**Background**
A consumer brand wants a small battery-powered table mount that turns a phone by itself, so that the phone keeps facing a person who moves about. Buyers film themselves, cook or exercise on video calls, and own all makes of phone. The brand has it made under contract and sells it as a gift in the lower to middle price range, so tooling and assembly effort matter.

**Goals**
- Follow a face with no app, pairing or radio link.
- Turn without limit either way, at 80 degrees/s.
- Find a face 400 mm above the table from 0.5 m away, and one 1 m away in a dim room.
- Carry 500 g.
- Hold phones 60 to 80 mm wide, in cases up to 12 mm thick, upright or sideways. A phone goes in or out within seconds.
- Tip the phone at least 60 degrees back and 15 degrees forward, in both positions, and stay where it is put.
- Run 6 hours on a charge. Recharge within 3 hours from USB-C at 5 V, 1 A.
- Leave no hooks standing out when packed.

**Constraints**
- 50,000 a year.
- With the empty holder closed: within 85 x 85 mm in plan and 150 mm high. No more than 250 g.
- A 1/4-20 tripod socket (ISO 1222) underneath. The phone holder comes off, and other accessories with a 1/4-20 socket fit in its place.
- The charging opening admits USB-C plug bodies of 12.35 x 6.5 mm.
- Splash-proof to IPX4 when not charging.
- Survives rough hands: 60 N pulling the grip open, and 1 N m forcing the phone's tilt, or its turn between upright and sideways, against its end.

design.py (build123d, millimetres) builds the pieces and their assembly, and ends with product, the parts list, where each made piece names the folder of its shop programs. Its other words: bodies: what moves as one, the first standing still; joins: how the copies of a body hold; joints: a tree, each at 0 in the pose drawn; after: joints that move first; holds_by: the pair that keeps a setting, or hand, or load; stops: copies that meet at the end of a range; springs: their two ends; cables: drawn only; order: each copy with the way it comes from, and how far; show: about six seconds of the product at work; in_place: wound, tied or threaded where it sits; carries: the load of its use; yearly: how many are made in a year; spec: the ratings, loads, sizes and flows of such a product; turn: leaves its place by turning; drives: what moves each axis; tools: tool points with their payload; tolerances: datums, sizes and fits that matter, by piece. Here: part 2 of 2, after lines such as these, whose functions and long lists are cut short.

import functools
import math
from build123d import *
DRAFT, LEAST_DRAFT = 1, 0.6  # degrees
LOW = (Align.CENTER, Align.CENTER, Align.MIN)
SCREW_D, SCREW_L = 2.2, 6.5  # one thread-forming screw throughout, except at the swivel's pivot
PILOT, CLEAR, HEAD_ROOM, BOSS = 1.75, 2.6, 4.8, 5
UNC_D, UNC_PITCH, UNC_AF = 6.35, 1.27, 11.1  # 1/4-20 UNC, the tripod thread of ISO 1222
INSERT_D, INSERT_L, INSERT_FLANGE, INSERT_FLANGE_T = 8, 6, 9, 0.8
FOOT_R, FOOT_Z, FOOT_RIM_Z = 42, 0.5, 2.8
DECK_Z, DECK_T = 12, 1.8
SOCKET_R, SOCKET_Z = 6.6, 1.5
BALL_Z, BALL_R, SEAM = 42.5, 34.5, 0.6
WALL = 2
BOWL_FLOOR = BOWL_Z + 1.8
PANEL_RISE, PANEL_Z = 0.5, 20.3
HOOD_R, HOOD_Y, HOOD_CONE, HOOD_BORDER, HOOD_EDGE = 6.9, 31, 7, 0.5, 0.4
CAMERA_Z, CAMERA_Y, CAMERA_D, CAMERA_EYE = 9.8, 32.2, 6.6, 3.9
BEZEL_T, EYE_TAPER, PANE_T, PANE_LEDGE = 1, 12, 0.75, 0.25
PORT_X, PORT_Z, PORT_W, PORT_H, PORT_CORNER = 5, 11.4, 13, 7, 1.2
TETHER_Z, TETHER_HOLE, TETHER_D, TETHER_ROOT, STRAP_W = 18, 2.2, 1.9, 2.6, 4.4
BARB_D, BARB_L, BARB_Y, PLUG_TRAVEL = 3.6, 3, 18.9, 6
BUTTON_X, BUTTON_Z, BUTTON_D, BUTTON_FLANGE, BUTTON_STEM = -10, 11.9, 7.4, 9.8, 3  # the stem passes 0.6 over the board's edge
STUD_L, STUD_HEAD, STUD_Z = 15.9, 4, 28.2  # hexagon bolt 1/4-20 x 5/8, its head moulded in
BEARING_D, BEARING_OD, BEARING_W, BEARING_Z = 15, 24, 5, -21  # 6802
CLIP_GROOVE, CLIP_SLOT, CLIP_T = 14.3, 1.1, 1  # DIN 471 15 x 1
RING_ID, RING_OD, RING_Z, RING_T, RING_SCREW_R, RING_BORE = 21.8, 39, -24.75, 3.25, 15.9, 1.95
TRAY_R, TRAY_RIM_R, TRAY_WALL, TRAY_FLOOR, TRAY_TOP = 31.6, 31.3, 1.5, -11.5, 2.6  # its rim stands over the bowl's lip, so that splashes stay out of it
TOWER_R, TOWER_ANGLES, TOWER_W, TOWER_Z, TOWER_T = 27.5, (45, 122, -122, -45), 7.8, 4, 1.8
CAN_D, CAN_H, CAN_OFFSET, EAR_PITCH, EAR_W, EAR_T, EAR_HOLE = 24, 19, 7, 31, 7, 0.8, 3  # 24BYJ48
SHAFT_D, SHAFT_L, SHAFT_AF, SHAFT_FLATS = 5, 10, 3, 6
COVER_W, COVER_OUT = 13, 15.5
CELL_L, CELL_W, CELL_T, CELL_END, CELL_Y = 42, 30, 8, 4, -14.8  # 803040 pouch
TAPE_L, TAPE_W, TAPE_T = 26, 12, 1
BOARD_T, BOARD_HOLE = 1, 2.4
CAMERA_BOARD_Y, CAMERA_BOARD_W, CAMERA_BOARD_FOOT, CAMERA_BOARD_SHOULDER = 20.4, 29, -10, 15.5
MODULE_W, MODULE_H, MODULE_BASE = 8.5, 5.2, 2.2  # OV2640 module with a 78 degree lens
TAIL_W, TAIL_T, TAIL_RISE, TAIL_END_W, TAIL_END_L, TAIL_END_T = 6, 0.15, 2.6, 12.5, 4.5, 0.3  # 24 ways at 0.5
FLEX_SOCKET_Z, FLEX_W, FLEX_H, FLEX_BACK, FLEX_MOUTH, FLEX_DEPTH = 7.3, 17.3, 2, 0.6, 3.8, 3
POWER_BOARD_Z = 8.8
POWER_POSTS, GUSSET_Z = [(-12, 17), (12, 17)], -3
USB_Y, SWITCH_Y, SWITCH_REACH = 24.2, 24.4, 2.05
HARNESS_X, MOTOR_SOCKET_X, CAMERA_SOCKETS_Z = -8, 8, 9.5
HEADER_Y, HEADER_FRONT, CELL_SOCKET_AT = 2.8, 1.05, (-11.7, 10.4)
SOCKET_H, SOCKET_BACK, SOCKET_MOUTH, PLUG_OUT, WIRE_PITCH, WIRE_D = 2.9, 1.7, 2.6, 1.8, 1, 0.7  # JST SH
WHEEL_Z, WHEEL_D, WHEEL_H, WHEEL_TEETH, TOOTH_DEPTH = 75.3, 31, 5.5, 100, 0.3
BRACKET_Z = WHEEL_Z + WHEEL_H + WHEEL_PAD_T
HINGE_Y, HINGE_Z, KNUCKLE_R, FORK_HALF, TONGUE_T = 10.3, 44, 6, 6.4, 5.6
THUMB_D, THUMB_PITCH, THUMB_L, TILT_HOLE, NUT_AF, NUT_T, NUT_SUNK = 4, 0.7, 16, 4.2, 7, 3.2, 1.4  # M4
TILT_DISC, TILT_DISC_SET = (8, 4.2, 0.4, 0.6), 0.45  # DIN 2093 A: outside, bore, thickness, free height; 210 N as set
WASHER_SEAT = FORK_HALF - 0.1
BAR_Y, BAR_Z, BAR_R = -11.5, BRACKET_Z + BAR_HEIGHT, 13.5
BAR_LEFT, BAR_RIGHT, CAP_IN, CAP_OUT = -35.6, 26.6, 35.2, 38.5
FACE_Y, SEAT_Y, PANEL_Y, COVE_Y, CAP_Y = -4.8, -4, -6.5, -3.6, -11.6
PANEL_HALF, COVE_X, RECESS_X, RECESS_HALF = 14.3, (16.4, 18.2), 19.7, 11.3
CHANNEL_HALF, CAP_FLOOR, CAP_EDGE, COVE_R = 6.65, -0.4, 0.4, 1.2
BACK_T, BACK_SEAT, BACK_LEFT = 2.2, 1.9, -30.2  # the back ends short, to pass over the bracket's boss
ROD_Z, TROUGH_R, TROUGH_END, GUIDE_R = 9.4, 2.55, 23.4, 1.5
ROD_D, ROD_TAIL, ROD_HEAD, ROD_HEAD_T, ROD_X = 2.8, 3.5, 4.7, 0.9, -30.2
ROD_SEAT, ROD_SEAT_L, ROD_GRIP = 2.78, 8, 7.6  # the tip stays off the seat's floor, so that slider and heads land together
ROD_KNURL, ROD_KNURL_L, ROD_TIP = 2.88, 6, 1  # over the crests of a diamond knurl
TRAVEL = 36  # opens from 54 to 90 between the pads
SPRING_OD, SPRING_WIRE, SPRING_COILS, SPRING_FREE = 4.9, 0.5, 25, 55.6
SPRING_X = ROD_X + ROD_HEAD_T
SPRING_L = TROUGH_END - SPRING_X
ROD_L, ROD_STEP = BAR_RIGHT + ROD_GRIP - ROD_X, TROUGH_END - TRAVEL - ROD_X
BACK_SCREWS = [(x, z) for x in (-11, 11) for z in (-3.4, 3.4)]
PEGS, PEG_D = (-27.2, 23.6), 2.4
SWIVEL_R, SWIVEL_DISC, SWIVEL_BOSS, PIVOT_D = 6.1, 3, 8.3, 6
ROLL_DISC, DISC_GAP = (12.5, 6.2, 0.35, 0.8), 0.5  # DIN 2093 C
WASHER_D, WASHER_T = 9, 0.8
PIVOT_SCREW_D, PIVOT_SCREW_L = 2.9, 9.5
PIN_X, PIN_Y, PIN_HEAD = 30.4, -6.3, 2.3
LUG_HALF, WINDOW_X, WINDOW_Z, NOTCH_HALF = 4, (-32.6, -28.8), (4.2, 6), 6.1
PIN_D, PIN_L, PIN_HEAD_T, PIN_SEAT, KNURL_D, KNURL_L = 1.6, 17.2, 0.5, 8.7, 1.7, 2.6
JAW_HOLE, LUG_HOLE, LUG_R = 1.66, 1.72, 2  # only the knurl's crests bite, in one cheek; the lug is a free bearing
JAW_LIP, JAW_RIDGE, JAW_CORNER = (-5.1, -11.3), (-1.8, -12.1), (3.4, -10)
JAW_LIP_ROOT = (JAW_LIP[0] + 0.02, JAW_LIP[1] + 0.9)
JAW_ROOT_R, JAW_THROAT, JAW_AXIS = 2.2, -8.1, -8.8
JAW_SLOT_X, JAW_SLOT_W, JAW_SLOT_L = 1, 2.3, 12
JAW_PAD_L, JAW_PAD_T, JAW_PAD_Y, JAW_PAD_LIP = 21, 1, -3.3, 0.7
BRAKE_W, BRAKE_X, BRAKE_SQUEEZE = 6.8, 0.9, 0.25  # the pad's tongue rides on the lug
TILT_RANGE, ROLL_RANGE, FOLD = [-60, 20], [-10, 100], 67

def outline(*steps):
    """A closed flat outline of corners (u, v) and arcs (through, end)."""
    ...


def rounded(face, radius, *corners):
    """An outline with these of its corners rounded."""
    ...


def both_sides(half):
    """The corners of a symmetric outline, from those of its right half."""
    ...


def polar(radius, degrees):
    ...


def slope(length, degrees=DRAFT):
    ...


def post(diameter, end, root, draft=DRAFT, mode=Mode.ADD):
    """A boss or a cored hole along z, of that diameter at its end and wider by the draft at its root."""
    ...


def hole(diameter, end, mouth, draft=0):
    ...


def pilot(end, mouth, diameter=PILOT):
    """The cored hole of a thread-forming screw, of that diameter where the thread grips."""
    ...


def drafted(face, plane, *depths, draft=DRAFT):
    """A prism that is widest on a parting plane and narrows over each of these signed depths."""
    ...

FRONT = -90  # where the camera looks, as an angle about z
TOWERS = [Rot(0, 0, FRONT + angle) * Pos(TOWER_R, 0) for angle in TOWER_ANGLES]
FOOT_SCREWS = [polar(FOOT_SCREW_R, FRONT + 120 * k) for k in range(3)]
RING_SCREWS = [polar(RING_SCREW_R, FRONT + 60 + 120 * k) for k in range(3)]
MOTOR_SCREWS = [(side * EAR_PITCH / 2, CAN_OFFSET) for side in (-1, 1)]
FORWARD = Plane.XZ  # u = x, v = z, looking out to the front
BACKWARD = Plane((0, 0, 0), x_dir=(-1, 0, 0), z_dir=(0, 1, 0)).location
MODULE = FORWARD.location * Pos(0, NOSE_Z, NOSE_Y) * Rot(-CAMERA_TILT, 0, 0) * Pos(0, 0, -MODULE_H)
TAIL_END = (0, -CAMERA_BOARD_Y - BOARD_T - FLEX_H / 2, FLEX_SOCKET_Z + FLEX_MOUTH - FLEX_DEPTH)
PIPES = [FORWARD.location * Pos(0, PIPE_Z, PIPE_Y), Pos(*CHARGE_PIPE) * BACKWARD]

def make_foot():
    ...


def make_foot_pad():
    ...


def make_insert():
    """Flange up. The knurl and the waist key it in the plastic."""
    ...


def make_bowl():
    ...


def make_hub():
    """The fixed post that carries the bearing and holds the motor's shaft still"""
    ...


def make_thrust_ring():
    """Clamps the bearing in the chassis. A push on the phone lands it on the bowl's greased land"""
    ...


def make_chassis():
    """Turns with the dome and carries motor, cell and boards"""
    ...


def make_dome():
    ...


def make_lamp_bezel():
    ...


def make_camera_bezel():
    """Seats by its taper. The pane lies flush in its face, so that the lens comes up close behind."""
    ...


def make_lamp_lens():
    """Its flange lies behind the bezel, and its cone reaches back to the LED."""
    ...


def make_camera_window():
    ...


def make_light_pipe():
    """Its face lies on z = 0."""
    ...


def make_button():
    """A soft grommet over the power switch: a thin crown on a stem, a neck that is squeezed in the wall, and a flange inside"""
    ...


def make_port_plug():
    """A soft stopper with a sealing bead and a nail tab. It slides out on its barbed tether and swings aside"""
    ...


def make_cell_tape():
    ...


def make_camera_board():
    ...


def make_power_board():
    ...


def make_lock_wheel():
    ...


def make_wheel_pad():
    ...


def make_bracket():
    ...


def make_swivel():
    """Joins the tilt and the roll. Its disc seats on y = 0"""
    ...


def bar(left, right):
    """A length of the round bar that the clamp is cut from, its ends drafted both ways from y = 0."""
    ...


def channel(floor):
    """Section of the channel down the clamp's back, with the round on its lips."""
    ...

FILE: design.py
def lug(x):
    """The eye that a jaw folds on."""
    with BuildPart() as eye:
        with BuildSketch():
            add(outline((x - LUG_R - 0.05, SEAT_Y + 0.5), (x - LUG_R, PIN_Y), ((x, PIN_Y - LUG_R), (x + LUG_R, PIN_Y)), (x + LUG_R + 0.05, SEAT_Y + 0.5)))
        extrude(amount=LUG_HALF + 1, both=True)
        with BuildSketch(Plane.YZ.offset(x)):
            Polygon((SEAT_Y + 1, LUG_HALF + 0.04), (PIN_Y - 3, LUG_HALF - 0.04), (PIN_Y - 3, 0.04 - LUG_HALF), (SEAT_Y + 1, -LUG_HALF - 0.04), align=None)
        extrude(amount=LUG_R + 1, both=True, mode=Mode.INTERSECT)
        with Locations((x, PIN_Y)):
            hole(LUG_HOLE, -LUG_HALF - 1, LUG_HALF + 1)
            hole(LUG_HOLE, LUG_HALF - 0.3, LUG_HALF + 0.1, 40)
    return eye.part


def troughs(left=BAR_LEFT - 1):
    """Rooms for the two springs, from this left end on, and the rods' guides."""
    with BuildPart() as rooms:
        with Locations(*(Plane.YZ.location * Pos(0, side * ROD_Z) for side in (-1, 1))):
            post(2 * TROUGH_R, left, TROUGH_END, 0)
            post(2 * GUIDE_R, TROUGH_END, BAR_RIGHT + 1, 0)
    return rooms.part


@functools.cache
def make_clamp_body():
    face = both_sides([(PANEL_HALF, PANEL_Y), (COVE_X[0] - 0.3, SEAT_Y - 0.2), (COVE_X[0] + 0.4, COVE_Y), (COVE_X[1], COVE_Y), (COVE_X[1] + 0.6, FACE_Y), (-BAR_LEFT + 1, FACE_Y), (-BAR_LEFT + 1, 0)])
    heel = -PIN_X - JAW_CORNER[0] - 0.5
    with BuildPart() as body:
        add(bar(BAR_LEFT, BAR_RIGHT))
        with BuildSketch() as plan:
            Polygon(*face, align=None)
            fillet(plan.vertices().filter_by_position(Axis.Y, COVE_Y - 0.1, COVE_Y + 0.1), COVE_R)
        extrude(amount=BAR_R, both=True, mode=Mode.INTERSECT)
        with BuildSketch(FORWARD.offset(-FACE_Y)):  # the jaws fold into these recesses
            with Locations(((RECESS_X + BAR_RIGHT + 1) / 2, 0)):
                Rectangle(BAR_RIGHT + 1 - RECESS_X, 2 * RECESS_HALF)
            with Locations(((heel - RECESS_X) / 2, 0)):
                Rectangle(-heel - RECESS_X, 2 * RECESS_HALF)
            with Locations(((heel - BAR_RIGHT) / 2, 0)):
                Rectangle(-heel - BAR_RIGHT, 2 * BAR_R + 2)
        extrude(amount=FACE_Y - SEAT_Y, taper=5, mode=Mode.SUBTRACT)
        add(lug(-PIN_X))
        with BuildSketch(FORWARD.offset(-SEAT_Y)):  # a window each side of the lug
            with Locations(*((sum(WINDOW_X) / 2, side * sum(WINDOW_Z) / 2) for side in (-1, 1))):
                Rectangle(WINDOW_X[1] - WINDOW_X[0], WINDOW_Z[1] - WINDOW_Z[0])
        extrude(amount=SEAT_Y, taper=DRAFT, mode=Mode.SUBTRACT)
        add(troughs(ROD_X), mode=Mode.SUBTRACT)  # their end walls stop the rods' heads when the jaw snaps shut
        with BuildPart(mode=Mode.SUBTRACT):  # coring, and room for the roll pivot
            with BuildSketch(FORWARD):
                RectangleRounded(2 * PANEL_HALF, 11.6, 1)
            extrude(amount=-PANEL_Y - 1.9, taper=DRAFT)
            add(drafted(Face.make_rect(8, 2 * ROD_Z), FORWARD, -PANEL_Y - 1.9))
            with Locations(*(FORWARD.location * Pos(*at) for at in BACK_SCREWS)):
                add(drafted(Face.make_rect(7.6, 5.6), Plane.XY.offset(-PANEL_Y), PANEL_Y), mode=Mode.SUBTRACT)
            with BuildSketch(FORWARD):
                with Locations(((-PANEL_HALF - 1.4 + PEGS[0] + 2.6) / 2, 0)):
                    RectangleRounded(-PEGS[0] - 4 - PANEL_HALF, 11.2, 1)
                with Locations(((PANEL_HALF + 1.4 + PEGS[1] - 2.6) / 2, 0)):
                    RectangleRounded(PEGS[1] - 4 - PANEL_HALF, 11.2, 1)
            extrude(amount=2, taper=DRAFT)
            with BuildSketch(FORWARD):
                with Locations((0, -ROD_Z + 0.4), (0, ROD_Z - 0.4)):
                    RectangleRounded(2 * PANEL_HALF - 1, 2.8, 0.6)
            extrude(amount=-PANEL_Y - 1.9, taper=DRAFT)
        with Locations(*(FORWARD.location * Pos(*at) for at in BACK_SCREWS)):
            pilot(SCREW_L - BACK_SEAT + 0.6, 0)
        with Locations(*(FORWARD.location * Pos(x, 0) for x in PEGS)):
            post(PEG_D - 0.2, -1.6, 0, 3)
    return body.part


@functools.cache
def make_clamp_back():
    """Closes the spring troughs and carries the roll pivot"""
    with BuildPart() as back:
        add(bar(BACK_LEFT, BAR_RIGHT))
        split(bisect_by=FORWARD, keep=Keep.BOTTOM)
        extrude(Plane.YZ * channel(BACK_T), CAP_OUT, both=True, mode=Mode.SUBTRACT)
        add(troughs(), mode=Mode.SUBTRACT)
        with BuildSketch(FORWARD):
            with Locations(*(((BACK_LEFT + TROUGH_END) / 2, side * ROD_Z) for side in (-1, 1))):
                RectangleRounded(TROUGH_END - BACK_LEFT - 4, 2.6, 0.6)
        extrude(amount=-6.6, taper=2, mode=Mode.SUBTRACT)
        with Locations(FORWARD):
            hole(PIVOT_D + 0.2, -BACK_T, 0)
        with Locations(*(FORWARD.location * Pos(*at) for at in BACK_SCREWS)):
            hole(CLEAR, -BACK_T, 0)
            hole(HEAD_ROOM, -BACK_SEAT, -BACK_T)
        with BuildSketch(FORWARD):  # one peg in a hole, one in a slot
            with Locations((PEGS[1], 0)):
                Circle(PEG_D / 2 + 0.05)
            with Locations((PEGS[0], 0)):
                SlotOverall(PEG_D + 0.8, PEG_D + 0.1)
        extrude(amount=-BACK_T, mode=Mode.SUBTRACT)
    return back.part


@functools.cache
def make_slider():
    with BuildPart() as slider:
        add(bar(BAR_RIGHT, CAP_OUT))
        fillet(slider.edges().filter_by_position(Axis.X, CAP_OUT - 1, CAP_OUT + 1).filter_by(GeomType.LINE, reverse=True), CAP_EDGE)
        with BuildSketch() as plan:  # seat for the jaw, and the end cap
            Polygon((BAR_RIGHT - 1, SEAT_Y), (CAP_IN - 0.1, SEAT_Y), (CAP_IN + 0.1, CAP_Y), (CAP_OUT + 1, CAP_Y), (CAP_OUT + 1, BAR_R), (BAR_RIGHT - 1, BAR_R), align=None)
            fillet(plan.vertices().sort_by_distance((CAP_IN, SEAT_Y))[0], 1)
        extrude(amount=BAR_R, both=True, mode=Mode.INTERSECT)
        extrude(Plane.YZ * channel(CAP_FLOOR), CAP_OUT + 1, dir=(1, 0, 0), mode=Mode.SUBTRACT)
        with BuildSketch(FORWARD.offset(-CAP_Y)):  # finger notch in the cap
            with Locations((CAP_IN, 0)):
                Rectangle(5, 9.8)
        extrude(amount=-0.5, taper=10, mode=Mode.SUBTRACT)
        add(lug(PIN_X))
        for side in (-1, 1):  # rod seats and coring
            with Locations(Plane.YZ.location * Pos(0, side * ROD_Z)):
                hole(ROD_SEAT, BAR_RIGHT + ROD_SEAT_L, BAR_RIGHT)
                hole(ROD_SEAT, BAR_RIGHT + 0.35, BAR_RIGHT, 40)
            pocket = outline(*((y, side * z) for y, z in ((2.8, 8.1), (8, 8.1), (8, 9.1), (5.8, 10.7), (2.8, 11.6))))
            add(drafted(pocket, Plane.YZ.offset(BAR_RIGHT), CAP_OUT - BAR_RIGHT - 2), mode=Mode.SUBTRACT)
    return slider.part


def jaw_front(reach=0):
    """The jaw's two front facets, from its lip to its outer corner."""
    return [(JAW_LIP[0] - reach, JAW_LIP[1] + reach / 4), JAW_RIDGE, (JAW_CORNER[0] + reach, JAW_CORNER[1] + reach * 0.4)]


def jaw_face(y):
    """A point on the jaw's inner face."""
    return -JAW_ROOT_R - slope(-y), y


@functools.cache
def make_jaw():
    heel, r = SEAT_Y - PIN_Y, JAW_ROOT_R
    with BuildPart() as jaw:
        with BuildSketch():
            add(outline(*jaw_front(), (JAW_CORNER[0] - 0.15, heel), (0.6, heel), (0, r), (polar(r, 135), (-r, 0)), jaw_face(JAW_THROAT), JAW_LIP_ROOT))
        extrude(amount=BAR_R + 1, both=True)
        with Locations(FORWARD.location * Pos(JAW_AXIS, 0)):  # folded, its back continues the round bar
            post(2 * BAR_R - 0.3, -heel, 13, DRAFT, Mode.INTERSECT)
        with BuildSketch(FORWARD.offset(-JAW_RIDGE[1])):  # slot in the outer facet
            with Locations((JAW_SLOT_X, 0)):
                RectangleRounded(JAW_SLOT_W + 0.2, JAW_SLOT_L + 0.2, 0.4)
        extrude(amount=JAW_RIDGE[1] - JAW_PAD_Y + 1.2, taper=DRAFT, mode=Mode.SUBTRACT)
        with BuildPart(mode=Mode.SUBTRACT):  # sunk border round the slot
            with BuildSketch(FORWARD):
                with Locations((JAW_SLOT_X - 0.1, 0)):
                    RectangleRounded(JAW_SLOT_W + 1.1, JAW_SLOT_L + 1.5, 0.8)
            extrude(amount=-JAW_RIDGE[1])
            with BuildSketch():
                Polygon(*((x, y + 0.4) for x, y in jaw_front()[1:]), (JAW_CORNER[0], -13), (JAW_RIDGE[0], -13), align=None)
            extrude(amount=BAR_R, both=True, mode=Mode.INTERSECT)
        with BuildSketch(FORWARD.offset(-heel)):  # notch round the pin; the lug runs in its narrow end
            half = [(-5, NOTCH_HALF), (PIN_D / 2 + 0.15, NOTCH_HALF), (PIN_D / 2 + 0.15, LUG_HALF + 0.2), (LUG_R + 0.22, LUG_HALF + 0.2)]
            Polygon(*((x, -z) for x, z in half), *reversed(half), align=None)
        extrude(amount=heel + LUG_R + 0.35, taper=LEAST_DRAFT, mode=Mode.SUBTRACT)
        with BuildSketch(FORWARD.offset(LUG_R)):  # bed of the pad's tongue
            with Locations((BRAKE_X + 0.1, 0)):
                Rectangle(5, BRAKE_W + 0.2, align=(Align.MAX, Align.CENTER))
        extrude(amount=-JAW_PAD_Y - LUG_R, taper=LEAST_DRAFT, mode=Mode.SUBTRACT)
        hole(JAW_HOLE, -BAR_R, BAR_R)
        for side in (-1, 1):  # a flat seat with a lead-in in each flank: one takes the pin's head, the other the anvil
            hole(PIN_HEAD + 0.15, side * PIN_SEAT, side * BAR_R, DRAFT)
            hole(JAW_HOLE, side * (PIN_SEAT - 0.25), side * PIN_SEAT, 30)
    return jaw.part


def make_jaw_pad():
    """Lines the jaw and wraps over its lip, so that a thick case meets rubber too. Its tongue brakes the fold."""
    root, throat, crest = jaw_face(JAW_PAD_Y), jaw_face(JAW_THROAT), JAW_LIP[0] - JAW_PAD_LIP
    with BuildPart() as pad:
        with BuildSketch():
            knee, edge = (throat[0] - JAW_PAD_T, JAW_THROAT + 0.4), (crest, JAW_LIP_ROOT[1] + 0.6)
            section = outline(root, throat, JAW_LIP_ROOT, JAW_LIP, (crest, JAW_LIP[1] + 0.2), edge, knee, (root[0] - JAW_PAD_T, JAW_PAD_Y))
            add(rounded(section, 0.5, knee, edge))
        extrude(amount=JAW_PAD_L / 2, both=True)
        with BuildSketch():
            face = BRAKE_SQUEEZE - LUG_R
            Polygon((root[0] - JAW_PAD_T, JAW_PAD_Y), (BRAKE_X, JAW_PAD_Y), (BRAKE_X, face), (root[0], face), (root[0] - JAW_PAD_T, face - 0.8), align=None)
        extrude(amount=BRAKE_W / 2, both=True)
    return pad.part


def pin_profile():
    """Head, the knurled band under it, and the plain shank with its point."""
    head, knurl, shank = PIN_HEAD / 2, KNURL_D / 2, PIN_D / 2
    return [(0, -PIN_L), (shank - 0.25, -PIN_L), (shank, 0.4 - PIN_L), (shank, -KNURL_L), (knurl, 0.2 - KNURL_L), (knurl, 0), (head, 0), (head, PIN_HEAD_T - 0.2), (head - 0.2, PIN_HEAD_T), (0, PIN_HEAD_T)]


def make_jaw_pin():
    with BuildPart() as pin:
        with BuildSketch(Plane.XZ):
            Polygon(*pin_profile(), align=None)
        revolve(axis=Axis.Z)
    return pin.part


def rod_profile():
    """Head, the thick tail whose step ends the travel, and the shank."""
    head, tail, shank = ROD_HEAD / 2, ROD_TAIL / 2, ROD_D / 2
    return [(0, 0), (head - 0.3, 0), (head, 0.3), (head, ROD_HEAD_T), (tail, ROD_HEAD_T), (tail, ROD_STEP - 0.3), (shank, ROD_STEP + 0.1), (shank, ROD_L - 0.3), (shank - 0.2, ROD_L), (0, ROD_L)]


def make_guide_rod():
    with BuildPart() as rod:
        with BuildSketch(Plane.XZ):
            Polygon(*rod_profile(), align=None)
        revolve(axis=Axis.Z)
        post(ROD_KNURL, ROD_L - ROD_TIP, ROD_L - ROD_TIP - ROD_KNURL_L, 0)
    return rod.part


def make_spring():
    return tube(SPRING_OD, SPRING_OD - 2 * SPRING_WIRE, SPRING_L)


# ---------------------------------------------------------------- bought


def tube(outside, inside, length):
    with BuildPart() as ring:
        Cylinder(outside / 2, length, align=LOW)
        Hole(inside / 2)
    return ring.part


def tapping_screw(d, length, head, height):
    with BuildPart() as screw:
        with BuildSketch(Plane.XZ):
            Polygon((0, -length), (d / 10, -length), (d / 2, 0.8 * d - length), (d / 2, 0), (head / 2, 0), (head / 2, 0.55 * height), (head / 3, height), (0, height), align=None)
        revolve(axis=Axis.Z)
        with Locations((0, 0, height / 2)), PolarLocations(0, 2, angular_range=180):
            Box(d, d / 4, height, align=LOW, mode=Mode.SUBTRACT)
    return screw.part


def make_screw():
    return tapping_screw(SCREW_D, SCREW_L, 4.2, 1.8)


def make_pivot_screw():
    return tapping_screw(PIVOT_SCREW_D, PIVOT_SCREW_L, 5.5, 2.4)


def hexagon(across, thread, height):
    with BuildPart() as nut:
        with BuildSketch():
            RegularPolygon(across / 2, 6, major_radius=False)
            if thread:
                Circle(thread / 2, mode=Mode.SUBTRACT)
        extrude(amount=height)
    return nut.part


def make_stud():
    """Stands on its head, which ends at z = 0."""
    with BuildPart() as stud:
        with Locations((0, 0, -STUD_HEAD)):
            add(hexagon(UNC_AF, 0, STUD_HEAD))
        Cylinder(UNC_D / 2, STUD_L, align=LOW)
        chamfer(stud.edges().sort_by(Axis.Z)[-1], 0.6)
    return stud.part


def make_tilt_nut():
    return hexagon(NUT_AF, THUMB_D, NUT_T)


def make_thumb_screw():
    r, collar, head, neck, top = THUMB_D / 2, THUMB_D, 2 * THUMB_D, 6, 9.5  # DIN 464
    with BuildPart() as screw:
        with BuildSketch(Plane.XZ):
            Polygon((0, -THUMB_L), (r - 0.4, -THUMB_L), (r, 0.4 - THUMB_L), (r, 0), (collar, 0), (collar, neck), (head - 0.3, neck), (head, neck + 0.3),
                    (head, top - 0.3), (head - 0.3, top), (0, top), align=None)
        revolve(axis=Axis.Z)
        with Locations((0, 0, neck)), PolarLocations(head + 0.1, 36):
            Cylinder(0.4, top - neck, align=LOW, mode=Mode.SUBTRACT)
    return screw.part


def disc_spring(outside, bore, thickness, height):
    with BuildPart() as disc:
        with BuildSketch(Plane.XZ):
            Polygon((outside / 2, 0), (outside / 2, thickness), (bore / 2, height), (bore / 2, height - thickness), align=None)
        revolve(axis=Axis.Z)
    return disc.part


def make_disc_spring():
    """Unloaded. The pivot washer seats on the spigot and squeezes it by a set amount."""
    return disc_spring(*ROLL_DISC)


def make_tilt_spring():
    """Unloaded. The thumb screw squeezes it, and it keeps the fork's grip as the plastic creeps or cools."""
    return disc_spring(*TILT_DISC)


def make_pivot_washer():
    return tube(WASHER_D, 3.2, WASHER_T)


def make_tilt_washer():
    return tube(WASHER_D, 4.3, WASHER_T)


def make_bearing_inner():
    return tube(17.9, BEARING_D, BEARING_W)


def make_bearing_outer():
    with BuildPart() as ring:
        add(tube(BEARING_OD, 21.1, BEARING_W))
        with Locations((0, 0, 0.3)):
            add(tube(21.1, 18, BEARING_W - 0.6))
    return ring.part


def make_circlip():
    inner, across = CLIP_GROOVE / 2, 3.35
    with BuildPart() as ring:
        with BuildSketch():
            with Locations((0, 0.44)):
                Circle(inner + 1.76)
            with Locations((-across, -0.6 * inner), (across, -0.6 * inner)):
                Rectangle(3.4, inner + 3.6, align=(Align.CENTER, Align.MAX))
            Circle(inner + 3.6, mode=Mode.INTERSECT)
            Circle(inner, mode=Mode.SUBTRACT)
            Rectangle(3.3, 2 * inner, align=(Align.CENTER, Align.MAX), mode=Mode.SUBTRACT)
            with Locations((-across, -8.4), (across, -8.4)):
                Circle(0.85, mode=Mode.SUBTRACT)
        extrude(amount=CLIP_T)
    return ring.part


def make_motor():
    """The ears seat on z = 0 and the shaft points down."""
    with BuildPart() as motor:
        with Locations((0, CAN_OFFSET)):
            Cylinder(CAN_D / 2, CAN_H, align=LOW)
        fillet(motor.edges().group_by(Axis.Z)[-1], 0.8)
        with BuildSketch():
            with Locations((0, CAN_OFFSET)):
                SlotOverall(EAR_PITCH + EAR_W, EAR_W)
            with Locations(*MOTOR_SCREWS):
                Circle(EAR_HOLE / 2, mode=Mode.SUBTRACT)
        extrude(amount=EAR_T)
        post(9, -1.5, 0, 0)
        hole(SHAFT_D + 0.1, 6, -1.5)
    return motor.part


def make_motor_cover():
    with BuildPart() as cover:
        with Locations((0, CAN_OFFSET, 1.5)):
            Box(COVER_W, COVER_OUT, CAN_H - 2.5, align=(Align.CENTER, Align.MIN, Align.MIN))
        fillet(cover.edges().filter_by(Axis.Z), 0.6)
        with Locations((0, CAN_OFFSET)):
            hole(CAN_D, CAN_H, 0)
    return cover.part


def make_motor_shaft():
    with BuildPart() as shaft:
        post(SHAFT_D, -SHAFT_L, 5.5, 0)
        with Locations(*((0, side * (SHAFT_AF + SHAFT_D) / 2, -SHAFT_L) for side in (-1, 1))):
            Box(SHAFT_D, SHAFT_D, SHAFT_FLATS, align=LOW, mode=Mode.SUBTRACT)
    return shaft.part


def make_cell():
    """Lies on its flat side; the protection board is taped over its -x end."""
    with BuildPart() as cell:
        with Locations((CELL_END / 2, 0)):
            Box(CELL_L - CELL_END, CELL_W, CELL_T, align=LOW)
        fillet(cell.edges().filter_by(Axis.X), 2.4)
        with BuildSketch(Plane.YZ.offset(-CELL_L / 2)):
            with Locations((0, CELL_T / 2)):
                RectangleRounded(CELL_W - 1.5, CELL_T - 1.6, 1)
        extrude(amount=CELL_END)
    return cell.part


def make_camera_module():
    with BuildPart() as module:
        Box(MODULE_W, MODULE_W, MODULE_BASE, align=LOW)
        post(7.4, 3.4, MODULE_BASE, 0)
        post(5.4, MODULE_H - 0.9, 3.4, 0)
        post(3.6, MODULE_H, MODULE_H - 0.9, 45)
        hole(1.3, MODULE_H - 0.4, MODULE_H, 55)
    return module.part


def make_camera_tail():
    """The module's flex tail, looped over into the socket behind it. Its stiffened end stands on z = 0."""
    edge = (MODULE * Pos(0, MODULE_W / 2, TAIL_T)).position - Vector(TAIL_END)
    r, t, top = -edge.Y / 2, TAIL_T / 2, edge.Z + TAIL_RISE
    with BuildPart() as tail:
        with BuildSketch(Plane.YZ):
            add(outline((t, 0), (t, top), ((-r, top + r + t), (-2 * r - t, top)), (-2 * r - t, edge.Z), (t - 2 * r, edge.Z), (t - 2 * r, top), ((-r, top + r - t), (-t, top)), (-t, 0)))
        extrude(amount=TAIL_W / 2, both=True)
        Box(TAIL_END_W, TAIL_END_T, TAIL_END_L, align=LOW)
    return tail.part


def make_camera_socket():
    """Zero-force flex socket with top contacts, its mouth towards +y and its slider shut."""
    with BuildPart() as socket:
        with Locations((0, (FLEX_MOUTH - FLEX_BACK) / 2)):
            Box(FLEX_W, FLEX_MOUTH + FLEX_BACK, FLEX_H, align=LOW)
        with Locations((0, FLEX_MOUTH, FLEX_H / 2)):
            Box(TAIL_END_W + 0.06, 2 * FLEX_DEPTH, TAIL_END_T - 0.04, mode=Mode.SUBTRACT)
    return socket.part


def make_usb_socket():
    """USB-C receptacle, mouth 8.34 x 2.56 towards -y."""
    with BuildPart() as socket:
        with BuildSketch(FORWARD.offset(3.4)):
            with Locations((0, 1.6)):
                RectangleRounded(8.94, 3.2, 1.3)
        extrude(amount=-6.8)
        with BuildSketch(FORWARD.offset(3.4)):
            with Locations((0, 1.6)):
                RectangleRounded(8.34, 2.56, 1.1)
                Rectangle(6.7, 0.7, mode=Mode.SUBTRACT)
        extrude(amount=-5.5, mode=Mode.SUBTRACT)
    return socket.part


def make_power_switch():
    """Side-push tactile switch, its plunger towards -y."""
    with BuildPart() as switch:
        Box(4.5, 2.6, 3.3, align=LOW)
        with Locations((0, 0, 1.05)):
            Box(2, SWITCH_REACH, 1.2, align=(Align.CENTER, Align.MAX, Align.MIN))
    return switch.part


def make_socket(ways):
    """Its mouth is towards -y; the top-entry header is the same body, stood on its back. The rib on the plug keys it."""
    with BuildPart() as socket:
        with Locations((0, (SOCKET_BACK - SOCKET_MOUTH) / 2)):
            Box(ways * WIRE_PITCH + 2, SOCKET_BACK + SOCKET_MOUTH, SOCKET_H, align=LOW)
        add(make_plug(ways, grip=0), mode=Mode.SUBTRACT)
    return socket.part


def make_plug(ways, grip=0.04):
    width = ways * WIRE_PITCH + 0.8 + grip
    with BuildPart() as plug:
        with Locations((0, -SOCKET_MOUTH, SOCKET_H / 2)):
            Box(width, 3, 1.7, align=(Align.CENTER, Align.MIN, Align.CENTER))
            Box(width + 1, PLUG_OUT, 2.4, align=(Align.CENTER, Align.MAX, Align.CENTER))
            Box(1, 3, 1.15, align=(Align.CENTER, Align.MIN, Align.MIN))
    return plug.part


# ---------------------------------------------------------------- places

BALL = Pos(0, 0, BALL_Z)
BAR = Pos(0, BAR_Y, BAR_Z)
HINGE = Pos(0, HINGE_Y, BRACKET_Z + HINGE_Z) * Plane.YZ.location
FROM_BELOW = Rot(180, 0, 0)
LAMP = BALL * FORWARD.location * Pos(0, PANEL_Z, HOOD_Y - BEZEL_T)
EYE = BALL * FORWARD.location * Pos(0, CAMERA_Z, CAMERA_Y - BEZEL_T)
CAMERA_BOARD = BALL * FORWARD.offset(CAMERA_BOARD_Y).location
POWER_BOARD = BALL * Pos(0, 0, POWER_BOARD_Z)
ON_POWER_BOARD = POWER_BOARD * Pos(0, 0, BOARD_T)
HARNESS_ENDS = [CAMERA_BOARD * Pos(HARNESS_X, CAMERA_SOCKETS_Z) * Rot(180, 0, 0), ON_POWER_BOARD * Pos(HARNESS_X, HEADER_Y - HEADER_FRONT, SOCKET_BACK) * Rot(-90, 0, 0)]
MOTOR_END = CAMERA_BOARD * Pos(MOTOR_SOCKET_X, CAMERA_SOCKETS_Z) * Rot(180, 0, 0)
CELL_PLUG = ON_POWER_BOARD * Pos(*CELL_SOCKET_AT) * Rot(0, 0, -90)
JAWS = [BAR * Rot(0, turn, 0) * Pos(PIN_X, PIN_Y) for turn in (180, 0)]
RODS = [BAR * Pos(0, 0, side * ROD_Z) * Plane.YZ.location for side in (-1, 1)]

if __name__ == "__main__":
    screw, insert, jaw = make_screw(), make_insert(), make_jaw()
    assembly = Compound(children=[
        Pos(0, 0, 0) * make_foot(),  # Foot
        *[Rot(0, 0, FRONT + 120 * k) * make_foot_pad() for k in range(3)],  # Foot pad
        Pos(0, 0, SOCKET_Z) * insert,  # Insert-1
        BALL * make_bowl(),  # Bowl
        *[Pos(*at, DECK_Z - DECK_T) * FROM_BELOW * screw for at in FOOT_SCREWS],  # Screw
        BALL * Pos(0, 0, BOWL_FLOOR) * make_hub(),  # Hub
        Pos(0, 0, DECK_Z) * FROM_BELOW * screw,  # Screw
        BALL * Pos(0, 0, BEARING_Z) * make_bearing_inner(),  # Bearing inner ring
        BALL * Pos(0, 0, BEARING_Z) * make_bearing_outer(),  # Bearing outer ring
        BALL * Pos(0, 0, BEARING_Z + BEARING_W + 0.05) * make_circlip(),  # Circlip
        BALL * make_chassis(),  # Chassis
        BALL * Pos(0, 0, RING_Z) * make_thrust_ring(),  # Thrust ring
        *[BALL * Pos(*at, RING_Z + RING_BORE) * FROM_BELOW * screw for at in RING_SCREWS],  # Screw
        BALL * Pos(0, 0, TRAY_FLOOR) * make_motor(),  # Pan motor
        BALL * Pos(0, 0, TRAY_FLOOR) * make_motor_cover(),  # Motor wire cover
        BALL * Pos(0, 0, TRAY_FLOOR) * make_motor_shaft(),  # Motor shaft
        *[BALL * Pos(*at, TRAY_FLOOR + EAR_T) * screw for at in MOTOR_SCREWS],  # Screw

        BALL * Pos(0, CELL_Y, TRAY_FLOOR + 2 + TAPE_W / 2) * FORWARD.location * make_cell_tape(),  # Cell tape
        BALL * Pos(0, CELL_Y + CELL_T, TRAY_FLOOR + CELL_W / 2) * FORWARD.location * make_cell(),  # Cell
        CAMERA_BOARD * make_camera_board(),  # Camera board
        CAMERA_BOARD * Pos(0, FLEX_SOCKET_Z, BOARD_T) * make_camera_socket(),  # Camera socket
        BALL * MODULE * make_camera_module(),  # Camera module
        BALL * Pos(*TAIL_END) * make_camera_tail(),  # Camera tail
        POWER_BOARD * make_power_board(),  # Power board
        ON_POWER_BOARD * Pos(PORT_X, USB_Y) * Rot(0, 0, 180) * make_usb_socket(),  # USB-C socket
        ON_POWER_BOARD * Pos(BUTTON_X, SWITCH_Y) * Rot(0, 0, 180) * make_power_switch(),  # Power switch
        *[ON_POWER_BOARD * Pos(*at) * screw for at in POWER_POSTS],  # Screw
        HARNESS_ENDS[0] * make_socket(6),  # Harness socket
        HARNESS_ENDS[1] * make_socket(6),  # Harness header
        *[place * make_plug(6) for place in HARNESS_ENDS],  # Harness plug
        MOTOR_END * make_socket(4),  # Motor socket
        MOTOR_END * make_plug(4),  # Motor plug
        CELL_PLUG * make_socket(3),  # Cell socket
        CELL_PLUG * make_plug(3),  # Cell plug
        BALL * make_dome(),  # Dome
        *[BALL * place * Pos(0, 0, TOWER_Z - TOWER_T) * FROM_BELOW * screw for place in TOWERS],  # Screw
        LAMP * make_lamp_bezel(),  # Lamp bezel
        LAMP * make_lamp_lens(),  # Lamp lens
        EYE * make_camera_bezel(),  # Camera bezel
        EYE * Pos(0, 0, BEZEL_T - PANE_T) * make_camera_window(),  # Camera window
        *[BALL * place * make_light_pipe() for place in PIPES],  # Light pipe
        BALL * Pos(BUTTON_X, 0, BUTTON_Z) * BACKWARD * make_button(),  # Button
        BALL * Pos(PORT_X, 0, PORT_Z) * BACKWARD * make_port_plug(),  # Port plug
        BALL * Pos(0, 0, STUD_Z) * make_stud(),  # Stud
        Pos(0, 0, WHEEL_Z) * make_lock_wheel(),  # Lock wheel
        Pos(0, 0, WHEEL_Z + WHEEL_H) * FROM_BELOW * insert,  # Insert-2
        Pos(0, 0, WHEEL_Z + WHEEL_H) * make_wheel_pad(),  # Wheel pad
        Pos(0, 0, BRACKET_Z) * make_bracket(),  # Bracket
        Pos(0, 0, BRACKET_Z) * insert,  # Insert-3
        HINGE * Pos(0, 0, WASHER_SEAT) * make_tilt_washer(),  # Tilt washer
        HINGE * Pos(0, 0, WASHER_SEAT + WASHER_T) * make_tilt_spring(),  # Tilt spring
        HINGE * Pos(0, 0, WASHER_SEAT + WASHER_T + TILT_DISC_SET) * make_thumb_screw(),  # Thumb screw
        HINGE * Pos(0, 0, NUT_SUNK - FORK_HALF - NUT_T) * make_tilt_nut(),  # Tilt nut
        BAR * Pos(0, BACK_T) * make_swivel(),  # Swivel
        BAR * FORWARD.offset(DISC_GAP - ROLL_DISC[3]).location * make_disc_spring(),  # Disc spring
        BAR * FORWARD.offset(DISC_GAP).location * make_pivot_washer(),  # Pivot washer
        BAR * FORWARD.offset(DISC_GAP + WASHER_T).location * make_pivot_screw(),  # Pivot screw
        BAR * make_clamp_body(),  # Clamp body
        BAR * make_clamp_back(),  # Clamp back
        *[BAR * Pos(x, BACK_SEAT, z) * BACKWARD * screw for x, z in BACK_SCREWS],  # Screw
        BAR * make_slider(),  # Slider
        *[place * Pos(0, 0, ROD_X) * make_guide_rod() for place in RODS],  # Guide rod
        *[place * Pos(0, 0, SPRING_X) * make_spring() for place in RODS],  # Spring
        *[place * jaw for place in JAWS],  # Jaw
        *[BAR * Pos(side * PIN_X, PIN_Y, PIN_SEAT) * make_jaw_pin() for side in (-1, 1)],  # Jaw pin
        *[place * make_jaw_pad() for place in JAWS],  # Jaw pad
    ])


def copies(name, *numbers):
    return [f"{name}-{n}" for n in numbers]


def made(name, material, finish, **more):
    return {name: {"folder": name.lower().replace(" ", "_"), "material": material, "finish": finish, **more}}


def bought(name, what, material, finish, grams, **more):
    return {name: {"bought": what, "material": material, "finish": finish, "grams": grams, **more}}


def thread(male, d, pitch, start, end):
    return [{"male": male, "d": d, "pitch": pitch, "from": [0, 0, start], "to": [0, 0, end]}]


def put(names, way, travel, **more):
    return {"put": names if isinstance(names, list) else [names], "from": way, "travel": travel, **more}


def group(name, first, *steps):
    return {"group": name, "steps": [{"put": first if isinstance(first, list) else [first]}, *steps]}


def harness(colours, *stations):
    """Wires side by side in the head. A station is a point from the ball's centre, a heading and the way across."""
    shifts = [WIRE_PITCH * (k - (len(colours) - 1) / 2) for k in range(len(colours))]
    return [{"d": WIRE_D, "finish": f"{colour} plastic",
             "through": [["head", [round(v, 2) for v in BALL.position + Vector(at) + Vector(across).normalized() * shift], list(heading)] for at, heading, across in stations]}
            for colour, shift in zip(colours, shifts)]


UP, DOWN, AHEAD, BACK, LEFT, RIGHT = [0, 0, 1], [0, 0, -1], [0, -1, 0], [0, 1, 0], [-1, 0, 0], [1, 0, 0]
WHITE, BLACK = "#f6f6f6 plastic", "#262626 plastic"
MOTOR = "geared stepper 24BYJ48, bipolar, 3.7 V 0.2 A, 1:64, 0.034 N m"
CAMERA = "camera module OV2640, 2 MP, 78 degree lens, 8.5 x 8.5, on a 24-way 0.5 mm flex tail, 21 long, 0.14 W"
PAYLOAD_KG = 0.5  # the head's rating; a tablet of that weight takes a wider holder than this clamp
PLUG_REACH = SOCKET_MOUTH + PLUG_OUT
FRONT_PLUGS = (SOCKET_H / 2 - CAMERA_BOARD_Y, CAMERA_SOCKETS_Z + PLUG_REACH)
REAR_PLUGS_Z, OVER_CELL = POWER_BOARD_Z + BOARD_T + SOCKET_H / 2, TRAY_FLOOR + CELL_W + 1.5
HEADER_PLUG = (HEADER_Y - HEADER_FRONT + SOCKET_H / 2, POWER_BOARD_Z + BOARD_T + SOCKET_BACK + PLUG_REACH)
CELL_MIDDLE = CELL_Y + CELL_T / 2
JAW_PINS = [[side * PIN_X, BAR_Y + PIN_Y, BAR_Z] for side in (-1, 1)]

product = {
    "name": "Auto face-tracking phone mount",
    "yearly": 50000,
    "pieces": {
        **made("Foot", "ABS", WHITE),
        **made("Foot pad", "rubber EPDM", "light grey rubber"),
        **made("Insert", "brass C360", "brass", threads=thread(False, UNC_D, UNC_PITCH, 0, INSERT_L)),
        **made("Bowl", "ABS", WHITE),
        **made("Hub", "acetal (POM)", "ivory plastic"),
        **made("Thrust ring", "acetal (POM)", "ivory plastic"),
        **made("Chassis", "ABS", "#8c8c8c plastic"),
        **made("Cell tape", "foam", "black foam"),
        **made("Camera board", "FR4", "black"),
        **made("Power board", "FR4", "green"),
        **made("Dome", "ABS", WHITE),
        **made("Lamp bezel", "ABS", BLACK),
        **made("Lamp lens", "PC", "#827c7c plastic"),  # clear, with a frosted face
        **made("Camera bezel", "ABS", BLACK),
        **made("Camera window", "PC", "clear"),
        **made("Light pipe", "PC", "#4c4c4c plastic"),  # smoke-tinted and translucent
        **made("Button", "silicone", "#e6e6e6 rubber"),
        **made("Port plug", "silicone", "#e6e6e6 rubber"),
        **made("Lock wheel", "ABS", "#e0e0e0 plastic"),
        **made("Wheel pad", "rubber EPDM", "#6c6c6c rubber"),
        **made("Bracket", "PC-ABS", BLACK),
        **made("Swivel", "PC-ABS", BLACK),
        **made("Clamp body", "PC-ABS", BLACK),
        **made("Clamp back", "PC-ABS", BLACK),
        **made("Slider", "PC-ABS", BLACK),
        **made("Jaw", "PC-ABS", BLACK),
        **made("Jaw pad", "rubber EPDM", "black rubber"),
        **made("Jaw pin", "bolt steel 23MnB4", "blackened steel"),  # hardened and tempered: it spans the gaps beside the lug
        **made("Guide rod", "cold-heading steel C10C", "nickel"),
        **made("Spring", "spring steel", "spring steel"),
        "Screw": {"bought": f"TAPPING {SCREW_D}x{SCREW_L}"},
        "Pivot screw": {"bought": f"TAPPING {PIVOT_SCREW_D}x{PIVOT_SCREW_L}"},
        "Tilt nut": {"bought": f"ISO4032 M{THUMB_D}"},
        "Tilt washer": {"bought": f"ISO7089 M{THUMB_D}"},
        "Bearing inner ring": {"bought": "BEARING 6802"},
        "Bearing outer ring": {"bought": "BEARING 6802"},
        **bought("Circlip", "shaft circlip DIN 471 15 x 1, groove 14.3 x 1.1", "spring steel", "blackened spring steel", 0.7),
        **bought("Disc spring", "disc spring DIN 2093 C, 12.5 x 6.2 x 0.35, 151 N", "spring steel 51CrV4", "phosphated, dark grey", 0.25, flexible=True),
        **bought("Pivot washer", "large washer ISO7093 M3, 9 x 0.8", "steel", "zinc steel", 0.35),
        **bought("Tilt spring", "disc spring DIN 2093 A, 8 x 4.2 x 0.4, 210 N", "spring steel 51CrV4", "phosphated, dark grey", 0.11, flexible=True),
        **bought("Thumb screw", f"knurled thumb screw DIN 464 M{THUMB_D} x {THUMB_L}", "steel", "blackened steel", 9, threads=thread(True, THUMB_D, THUMB_PITCH, 0, -THUMB_L)),
        **bought("Stud", "hexagon bolt 1/4-20 UNC x 5/8", "steel", "zinc steel", 6.4, threads=thread(True, UNC_D, UNC_PITCH, 0, STUD_L)),
        **bought("Pan motor", MOTOR, "steel", "zinc steel", 26),
        **bought("Motor wire cover", MOTOR, "ABS", "blue plastic", 1),
        **bought("Motor shaft", MOTOR, "brass", "brass", 2),
        **bought("Cell", "rechargeable lithium polymer pouch cell 803040, 3.7 V, 1 Ah, with protection board and thermistor", "cell in aluminium foil", "aluminium", 20),
        **bought("Camera module", CAMERA, "LCP and glass", "#3c4040 plastic", 0.5),
        **bought("Camera tail", CAMERA, "polyimide and copper", "#b06a1c plastic", 0.1, flexible=True),
        **bought("Camera socket", "flex socket TE 2-1734839-4, 24 ways, 0.5 mm, top contacts, with slide lock", "LCP with gilt contacts", "ivory plastic", 0.2),
        **bought("Harness header", "JST SH top-entry header BM06B, 6 ways, 1 A", "PA9T with tinned contacts", "ivory plastic", 0.1),
        **bought("USB-C socket", "USB-C receptacle USB4125, 6 pin, 5 V 3 A", "stainless steel", "nickel", 0.7),
        **bought("Power switch", "tactile switch SKRTLBE010, side push, 1.6 N, 12 V 50 mA", "stainless steel", "nickel", 0.1),
        **{name: entry for lead, ways in (("Harness", 6), ("Motor", 4), ("Cell", 3)) for part in ("socket", "plug")
           for name, entry in bought(f"{lead} {part}", f"JST SH {part}, {ways} ways, 1 A", "PA9T with tinned contacts", "ivory plastic", 0.1).items()},
    },
    "bodies": {
        "base": ["Foot-1", *copies("Foot pad", 1, 2, 3), "Insert-1", "Bowl-1", "Hub-1", "Bearing inner ring-1", "Circlip-1", "Motor shaft-1", *copies("Screw", 1, 2, 3, 4)],
        "head": ["Chassis-1", "Bearing outer ring-1", "Thrust ring-1", "Pan motor-1", "Motor wire cover-1", "Cell tape-1", "Cell-1", "Camera board-1", "Camera socket-1", "Camera module-1", "Camera tail-1",
                 "Power board-1", "USB-C socket-1", "Power switch-1", "Harness socket-1", "Harness header-1", *copies("Harness plug", 1, 2), "Motor socket-1", "Motor plug-1",
                 "Cell socket-1", "Cell plug-1", "Dome-1", "Lamp bezel-1", "Lamp lens-1", "Camera bezel-1", "Camera window-1", *copies("Light pipe", 1, 2), "Button-1",
                 "Stud-1", "Bracket-1", "Insert-3", "Thumb screw-1", "Tilt spring-1", "Tilt washer-1", "Tilt nut-1", *copies("Screw", *range(5, 16))],
        "plug": ["Port plug-1"],
        "wheel": ["Lock wheel-1", "Insert-2", "Wheel pad-1"],
        "swivel": ["Swivel-1", "Disc spring-1", "Pivot washer-1", "Pivot screw-1"],
        "clamp": ["Clamp body-1", "Clamp back-1", *copies("Spring", 1, 2), *copies("Screw", 16, 17, 18, 19)],
        "slider": ["Slider-1", *copies("Guide rod", 1, 2)],
        "left jaw": ["Jaw-1", "Jaw pad-1", "Jaw pin-1"],
        "right jaw": ["Jaw-2", "Jaw pad-2", "Jaw pin-2"],
    },
    "joins": [
        *([pad, "Foot-1", "glue"] for pad in copies("Foot pad", 1, 2, 3)),
        ["Insert-1", "Foot-1", "press"], ["Insert-2", "Lock wheel-1", "press"], ["Insert-3", "Bracket-1", "press"],  # knurled and set hot
        ["Bearing inner ring-1", "Hub-1", "press"], ["Bearing outer ring-1", "Chassis-1", "press"], ["Motor shaft-1", "Hub-1", "press"],
        ["Dome-1", "Stud-1", "overmould"],
        ["Cell tape-1", "Chassis-1", "glue"], ["Cell-1", "Cell tape-1", "glue"],
        *([part, "Camera board-1", "solder"] for part in ("Camera socket-1", "Harness socket-1", "Motor socket-1")),
        ["Camera tail-1", "Camera socket-1", "clamp"], ["Camera module-1", "Chassis-1", "glue"],
        *([part, "Power board-1", "solder"] for part in ("USB-C socket-1", "Power switch-1", "Harness header-1", "Cell socket-1")),
        *([f"{lead} plug-1", f"{lead} socket-1", "press"] for lead in ("Harness", "Motor", "Cell")), ["Harness plug-2", "Harness header-1", "press"],  # plugs that pull out by hand
        ["Lamp lens-1", "Lamp bezel-1", "glue"], ["Lamp bezel-1", "Dome-1", "glue"],
        ["Camera window-1", "Camera bezel-1", "glue"], ["Camera bezel-1", "Dome-1", "glue"],
        *([pipe, "Dome-1", "glue"] for pipe in copies("Light pipe", 1, 2)), ["Button-1", "Dome-1", "press"],
        ["Wheel pad-1", "Lock wheel-1", "glue"],
        *([f"Guide rod-{n}", "Slider-1", "press"] for n in (1, 2)),  # on their knurls
        *([f"Jaw pin-{n}", f"Jaw-{n}", "press"] for n in (1, 2)),  # on their knurls
        *([f"Jaw pad-{n}", f"Jaw-{n}", "glue"] for n in (1, 2)),
    ],
    "joints": [
        {"name": "pan", "type": "hinge", "on": "base", "moves": "head", "at": [0, 0, BALL_Z + BEARING_Z + BEARING_W / 2], "axis": UP},
        {"name": "unplug", "type": "turn-slide", "on": "head", "moves": "plug", "at": [PORT_X, BARB_Y + PLUG_TRAVEL + WALL, BALL_Z + TETHER_Z], "axis": BACK,
         "range": {"slide": [0, PLUG_TRAVEL], "turn": [-180, 0]}, "after": {"unplug.slide": PLUG_TRAVEL}, "holds_by": ["Port plug-1", "Dome-1"]},
        {"name": "lock", "type": "screw", "on": "head", "moves": "wheel", "at": [0, 0, WHEEL_Z], "axis": UP, "pitch": UNC_PITCH, "range": [-280, 0],
         "holds_by": ["Wheel pad-1", "Bracket-1"]},
        {"name": "tilt", "type": "hinge", "on": "head", "moves": "swivel", "at": [0, HINGE_Y, BRACKET_Z + HINGE_Z], "axis": RIGHT, "range": TILT_RANGE, "holds_by": ["Bracket-1", "Swivel-1"]},
        {"name": "roll", "type": "hinge", "on": "swivel", "moves": "clamp", "at": [0, BAR_Y, BAR_Z], "axis": AHEAD, "range": ROLL_RANGE, "holds_by": ["Disc spring-1", "Clamp back-1"]},
        {"name": "open", "type": "slide", "on": "clamp", "moves": "slider", "at": [BAR_RIGHT, BAR_Y, BAR_Z], "axis": RIGHT, "range": [0, TRAVEL]},
        {"name": "left fold", "type": "hinge", "on": "clamp", "moves": "left jaw", "at": JAW_PINS[0], "axis": UP, "range": [0, FOLD], "holds_by": ["Jaw pad-1", "Clamp body-1"]},
        {"name": "right fold", "type": "hinge", "on": "slider", "moves": "right jaw", "at": JAW_PINS[1], "axis": DOWN, "range": [0, FOLD], "holds_by": ["Jaw pad-2", "Slider-1"]},
    ],
    "stops": [
        *({"joint": "tilt", "at": end, "between": ["Swivel-1", "Bracket-1"]} for end in TILT_RANGE),
        *({"joint": "roll", "at": end, "between": ["Clamp back-1", "Swivel-1"]} for end in ROLL_RANGE),
        *({"joint": "open", "at": 0, "between": [piece, "Clamp body-1"]} for piece in ("Slider-1", *copies("Guide rod", 1, 2))),
        {"joint": "open", "at": TRAVEL, "between": ["Guide rod-1", "Clamp body-1"]},
        {"joint": "left fold", "at": 0, "between": ["Jaw-1", "Clamp body-1"]},
        {"joint": "left fold", "at": FOLD, "between": ["Jaw pad-1", "Clamp body-1"]},
        {"joint": "right fold", "at": 0, "between": ["Jaw-2", "Slider-1"]},
        {"joint": "right fold", "at": FOLD, "between": ["Jaw pad-2", "Clamp body-1"]},
        {"joint": "unplug.slide", "at": PLUG_TRAVEL, "between": ["Port plug-1", "Dome-1"]},
    ],
    "springs": [{"copy": f"Spring-{n}", "from": ["slider", [SPRING_X, BAR_Y, BAR_Z + side * ROD_Z]], "to": ["clamp", [TROUGH_END, BAR_Y, BAR_Z + side * ROD_Z]]}
                for n, side in ((1, -1), (2, 1))],
    "drives": [{"joint": "pan", "by": ["Pan motor-1", "Motor shaft-1"], "rated": 0.029, "peak": 0.034, "speed": 80, "brake": False}],  # gear friction holds it at rest
    "tools": [{"on": "Clamp body-1", "at": [0, BAR_Y + PANEL_Y, BAR_Z], "payload_kg": PAYLOAD_KG}],
    # VBUS  5 V 1 A from the USB-C socket: feeds the 0.58 A charger with its red and green lamps, and the load by a diode.
    # VBAT  3.7 V 1 A from the protected cell, by the cell lead (plus, minus, thermistor) and a 1 A resettable fuse. While VBUS is there
    #       a transistor parts it from the load, so that the charge ends with the mount running.
    # VSYS  3.7 V (4.6 V on USB) 0.5 A, behind a latch. The power switch sets it; at the next press the processor drops it, which cuts every load.
    #       It goes by the harness to the camera board, whose two bridges (1.8 A each) drive the pan motor's two phases (0.1 A each)
    #       by the motor lead, and whose lamp transistor drives the fill lamp (0.07 A). There is no brake, encoder or stop button: the camera closes the loop.
    # +3V3, +2V8, +1V2  0.15 A in all from regulators on the camera board: processor, flash, indicator, and the camera by its flex tail.
    # The harness carries VSYS and its return twice each, the latch's hold line and the switch's line. No wire crosses a joint.
    "cables": [
        *harness(("white", "black", "red"),
                 ((-CELL_L / 2, CELL_MIDDLE, REAR_PLUGS_Z), LEFT, AHEAD), ((-25.5, CELL_MIDDLE + 4.5, REAR_PLUGS_Z), BACK, LEFT),
                 ((-25.5, CELL_SOCKET_AT[1] - 4.5, REAR_PLUGS_Z), BACK, LEFT), ((-21, CELL_SOCKET_AT[1], REAR_PLUGS_Z), RIGHT, BACK),
                 ((CELL_SOCKET_AT[0] - PLUG_REACH, CELL_SOCKET_AT[1], REAR_PLUGS_Z), RIGHT, BACK)),
        *harness(("red", "black", "white", "yellow", "black", "red"),
                 ((HARNESS_X, *HEADER_PLUG), UP, RIGHT), ((HARNESS_X, HEADER_PLUG[0] - 4, OVER_CELL), AHEAD, RIGHT),
                 ((HARNESS_X, FRONT_PLUGS[0] + 4, OVER_CELL), AHEAD, RIGHT), ((HARNESS_X, FRONT_PLUGS[0], OVER_CELL - 4), DOWN, RIGHT), ((HARNESS_X, *FRONT_PLUGS), DOWN, RIGHT)),
        *harness(("orange", "pink", "yellow", "blue"),
                 ((COVER_W / 2, 21, 0), RIGHT, UP), ((12.5, 21, 0), RIGHT, UP), ((17, 16.5, 0), AHEAD, UP),
                 ((18, 10, 0), AHEAD, (1, 0, 1)), ((18.5, 3, 0.5), (0, -1, 0.3), RIGHT), ((18.5, -3.5, 9), UP, RIGHT),
                 ((17, -4.2, 16), (-0.3, -0.2, 1), RIGHT), ((13.5, -8.5, OVER_CELL), (-0.8, -1, 0), (1, -0.4, 0)),
                 ((MOTOR_SOCKET_X + 0.4, FRONT_PLUGS[0] + 4, OVER_CELL), (-0.3, -1, 0), RIGHT), ((MOTOR_SOCKET_X, FRONT_PLUGS[0], OVER_CELL - 4), DOWN, RIGHT), ((MOTOR_SOCKET_X, *FRONT_PLUGS), DOWN, RIGHT)),
    ],
    "order": [
        group("lamp", "Lamp bezel-1", put("Lamp lens-1", BACK, 8)),
        group("eye", "Camera bezel-1", put("Camera window-1", AHEAD, 8)),
        group("dome", "Dome-1", put("Stud-1", UP, 15), put("@lamp", AHEAD, 14), put("@eye", AHEAD, 12), put("Light pipe-1", AHEAD, 10), put("Light pipe-2", BACK, 10),
              {"put": ["Button-1"], "path": [[0, -10, 0], [0, 0, -25]]}, put("Port plug-1", BACK, 22)),  # the stud goes in with the mould; the plug's barb is drawn through from inside
        group("camera board", "Camera board-1", put("Camera socket-1", AHEAD, 10), put(["Harness socket-1", "Motor socket-1"], BACK, 10), put(["Camera module-1", "Camera tail-1"], UP, 22)),
        group("power board", "Power board-1", put(["USB-C socket-1", "Power switch-1", "Harness header-1", "Cell socket-1"], UP, 10)),
        group("head", "Chassis-1", put(["Bearing outer ring-1", "Bearing inner ring-1"], DOWN, 15), put("Thrust ring-1", DOWN, 12), put(copies("Screw", 5, 6, 7), DOWN, 15),
              put("Hub-1", DOWN, 25), {"put": ["Circlip-1"], "in_place": "opened"}, put(["Pan motor-1", "Motor wire cover-1", "Motor shaft-1"], UP, 40), put(copies("Screw", 8, 9), UP, 35),
              {"put": ["Cell tape-1"], "path": [[0, 2, 0], [0, 0, 30]]}, {"put": ["Cell-1"], "path": [[0, 0.5, 0], [0, 0, 35]]},
              put("@camera board", UP, 35), put("@power board", UP, 20), put(copies("Screw", 10, 11), UP, 25),
              put([*copies("Harness plug", 1, 2), "Motor plug-1"], UP, 18), put("Cell plug-1", LEFT, 20),
              put("@dome", UP, 40), put(copies("Screw", 12, 13, 14, 15), DOWN, 45)),
        group("foot", "Foot-1", put("Insert-1", UP, 20)),
        group("wheel", "Lock wheel-1", put("Insert-2", DOWN, 12), put("Wheel pad-1", UP, 10)),
        group("bracket", "Bracket-1", put("Insert-3", UP, 60), put("Tilt nut-1", LEFT, 15)),
        group("lower rod", "Guide rod-1", put("Spring-1", RIGHT, 75)),
        group("upper rod", "Guide rod-2", put("Spring-2", RIGHT, 75)),
        group("knob", "Thumb screw-1", put("Tilt spring-1", LEFT, 20), put("Tilt washer-1", LEFT, 20)),
        group("back", "Clamp back-1", put("Swivel-1", BACK, 15), put("Disc spring-1", AHEAD, 8), put("Pivot washer-1", AHEAD, 8), put("Pivot screw-1", AHEAD, 15)),
        group("left jaw", "Jaw-1", put("Jaw pad-1", RIGHT, 10)),
        group("right jaw", "Jaw-2", put("Jaw pad-2", LEFT, 10)),
        group("clamp", "Clamp body-1", put("@lower rod", BACK, 15), put("@upper rod", BACK, 15), put("@back", BACK, 20), put(copies("Screw", 16, 17, 18, 19), BACK, 35),
              put("Slider-1", RIGHT, 15),  # the troughs' end walls back the rods' heads while the slider is pressed on
              put("@left jaw", AHEAD, 15), put("@right jaw", AHEAD, 15), put(copies("Jaw pin", 1, 2), UP, 28)),
        {"put": ["Bowl-1"]}, put("@head", UP, 45), put("Screw-4", DOWN, 15), put("@foot", DOWN, 20), put(copies("Screw", 1, 2, 3), DOWN, 20),
        put(copies("Foot pad", 1, 2, 3), DOWN, 10), put("@wheel", UP, 18), put("@bracket", UP, 12),  # both are screwed on to the stud
        put("@clamp", AHEAD, 30), put("@knob", RIGHT, 50),
    ],
    "show": [
        {"move": {"open": 22, "tilt": -15}, "seconds": 0.6},
        {"light": True, "seconds": 0.2},
        {"move": {"pan": -40}, "seconds": 0.6},
        {"move": {"pan": 60, "roll": 90}, "seconds": 1.3},
        {"move": {"pan": 300}, "seconds": 3, "steady": True},
        {"move": {"pan": 360, "roll": 0, "tilt": 0, "open": 0}, "seconds": 0.9},
    ],
    "tolerances": {
        "Guide rod": {"features": [{"at": [ROD_KNURL / 2, 0, ROD_L - ROD_TIP - ROD_KNURL_L / 2], "size": [0, 0.08]}]},
        "Slider": {"features": [{"at": [BAR_RIGHT + ROD_SEAT_L / 2, 0, side * ROD_Z], "size": [-0.05, 0.05]} for side in (-1, 1)]},
    },
    "carries": [{"on": ["Jaw pad-1", "Jaw pad-2"], "newtons": round(9.81 * PAYLOAD_KG, 1)}],
    "spec": {
        "loads": [{"joint": "open", "newtons": 60}, {"joint": "roll", "newton_metres": 1}, {"joint": "tilt", "newton_metres": 1}],  # a hand against the stops
        "size": [None, 2 * FOOT_R, None], "grams": 204, "volts": 3.7, "run_hours": 6,
        "watts": 0.62,  # the mean, with the lamp off; 1.3 W while the motor runs
        "ip": 44,  # rated IPX4: splashes leave by the bowl's drains, and nothing is claimed against solids
        "mates": [["Insert-1", "1/4-20"], ["Stud-1", "1/4-20"]],
    },
}
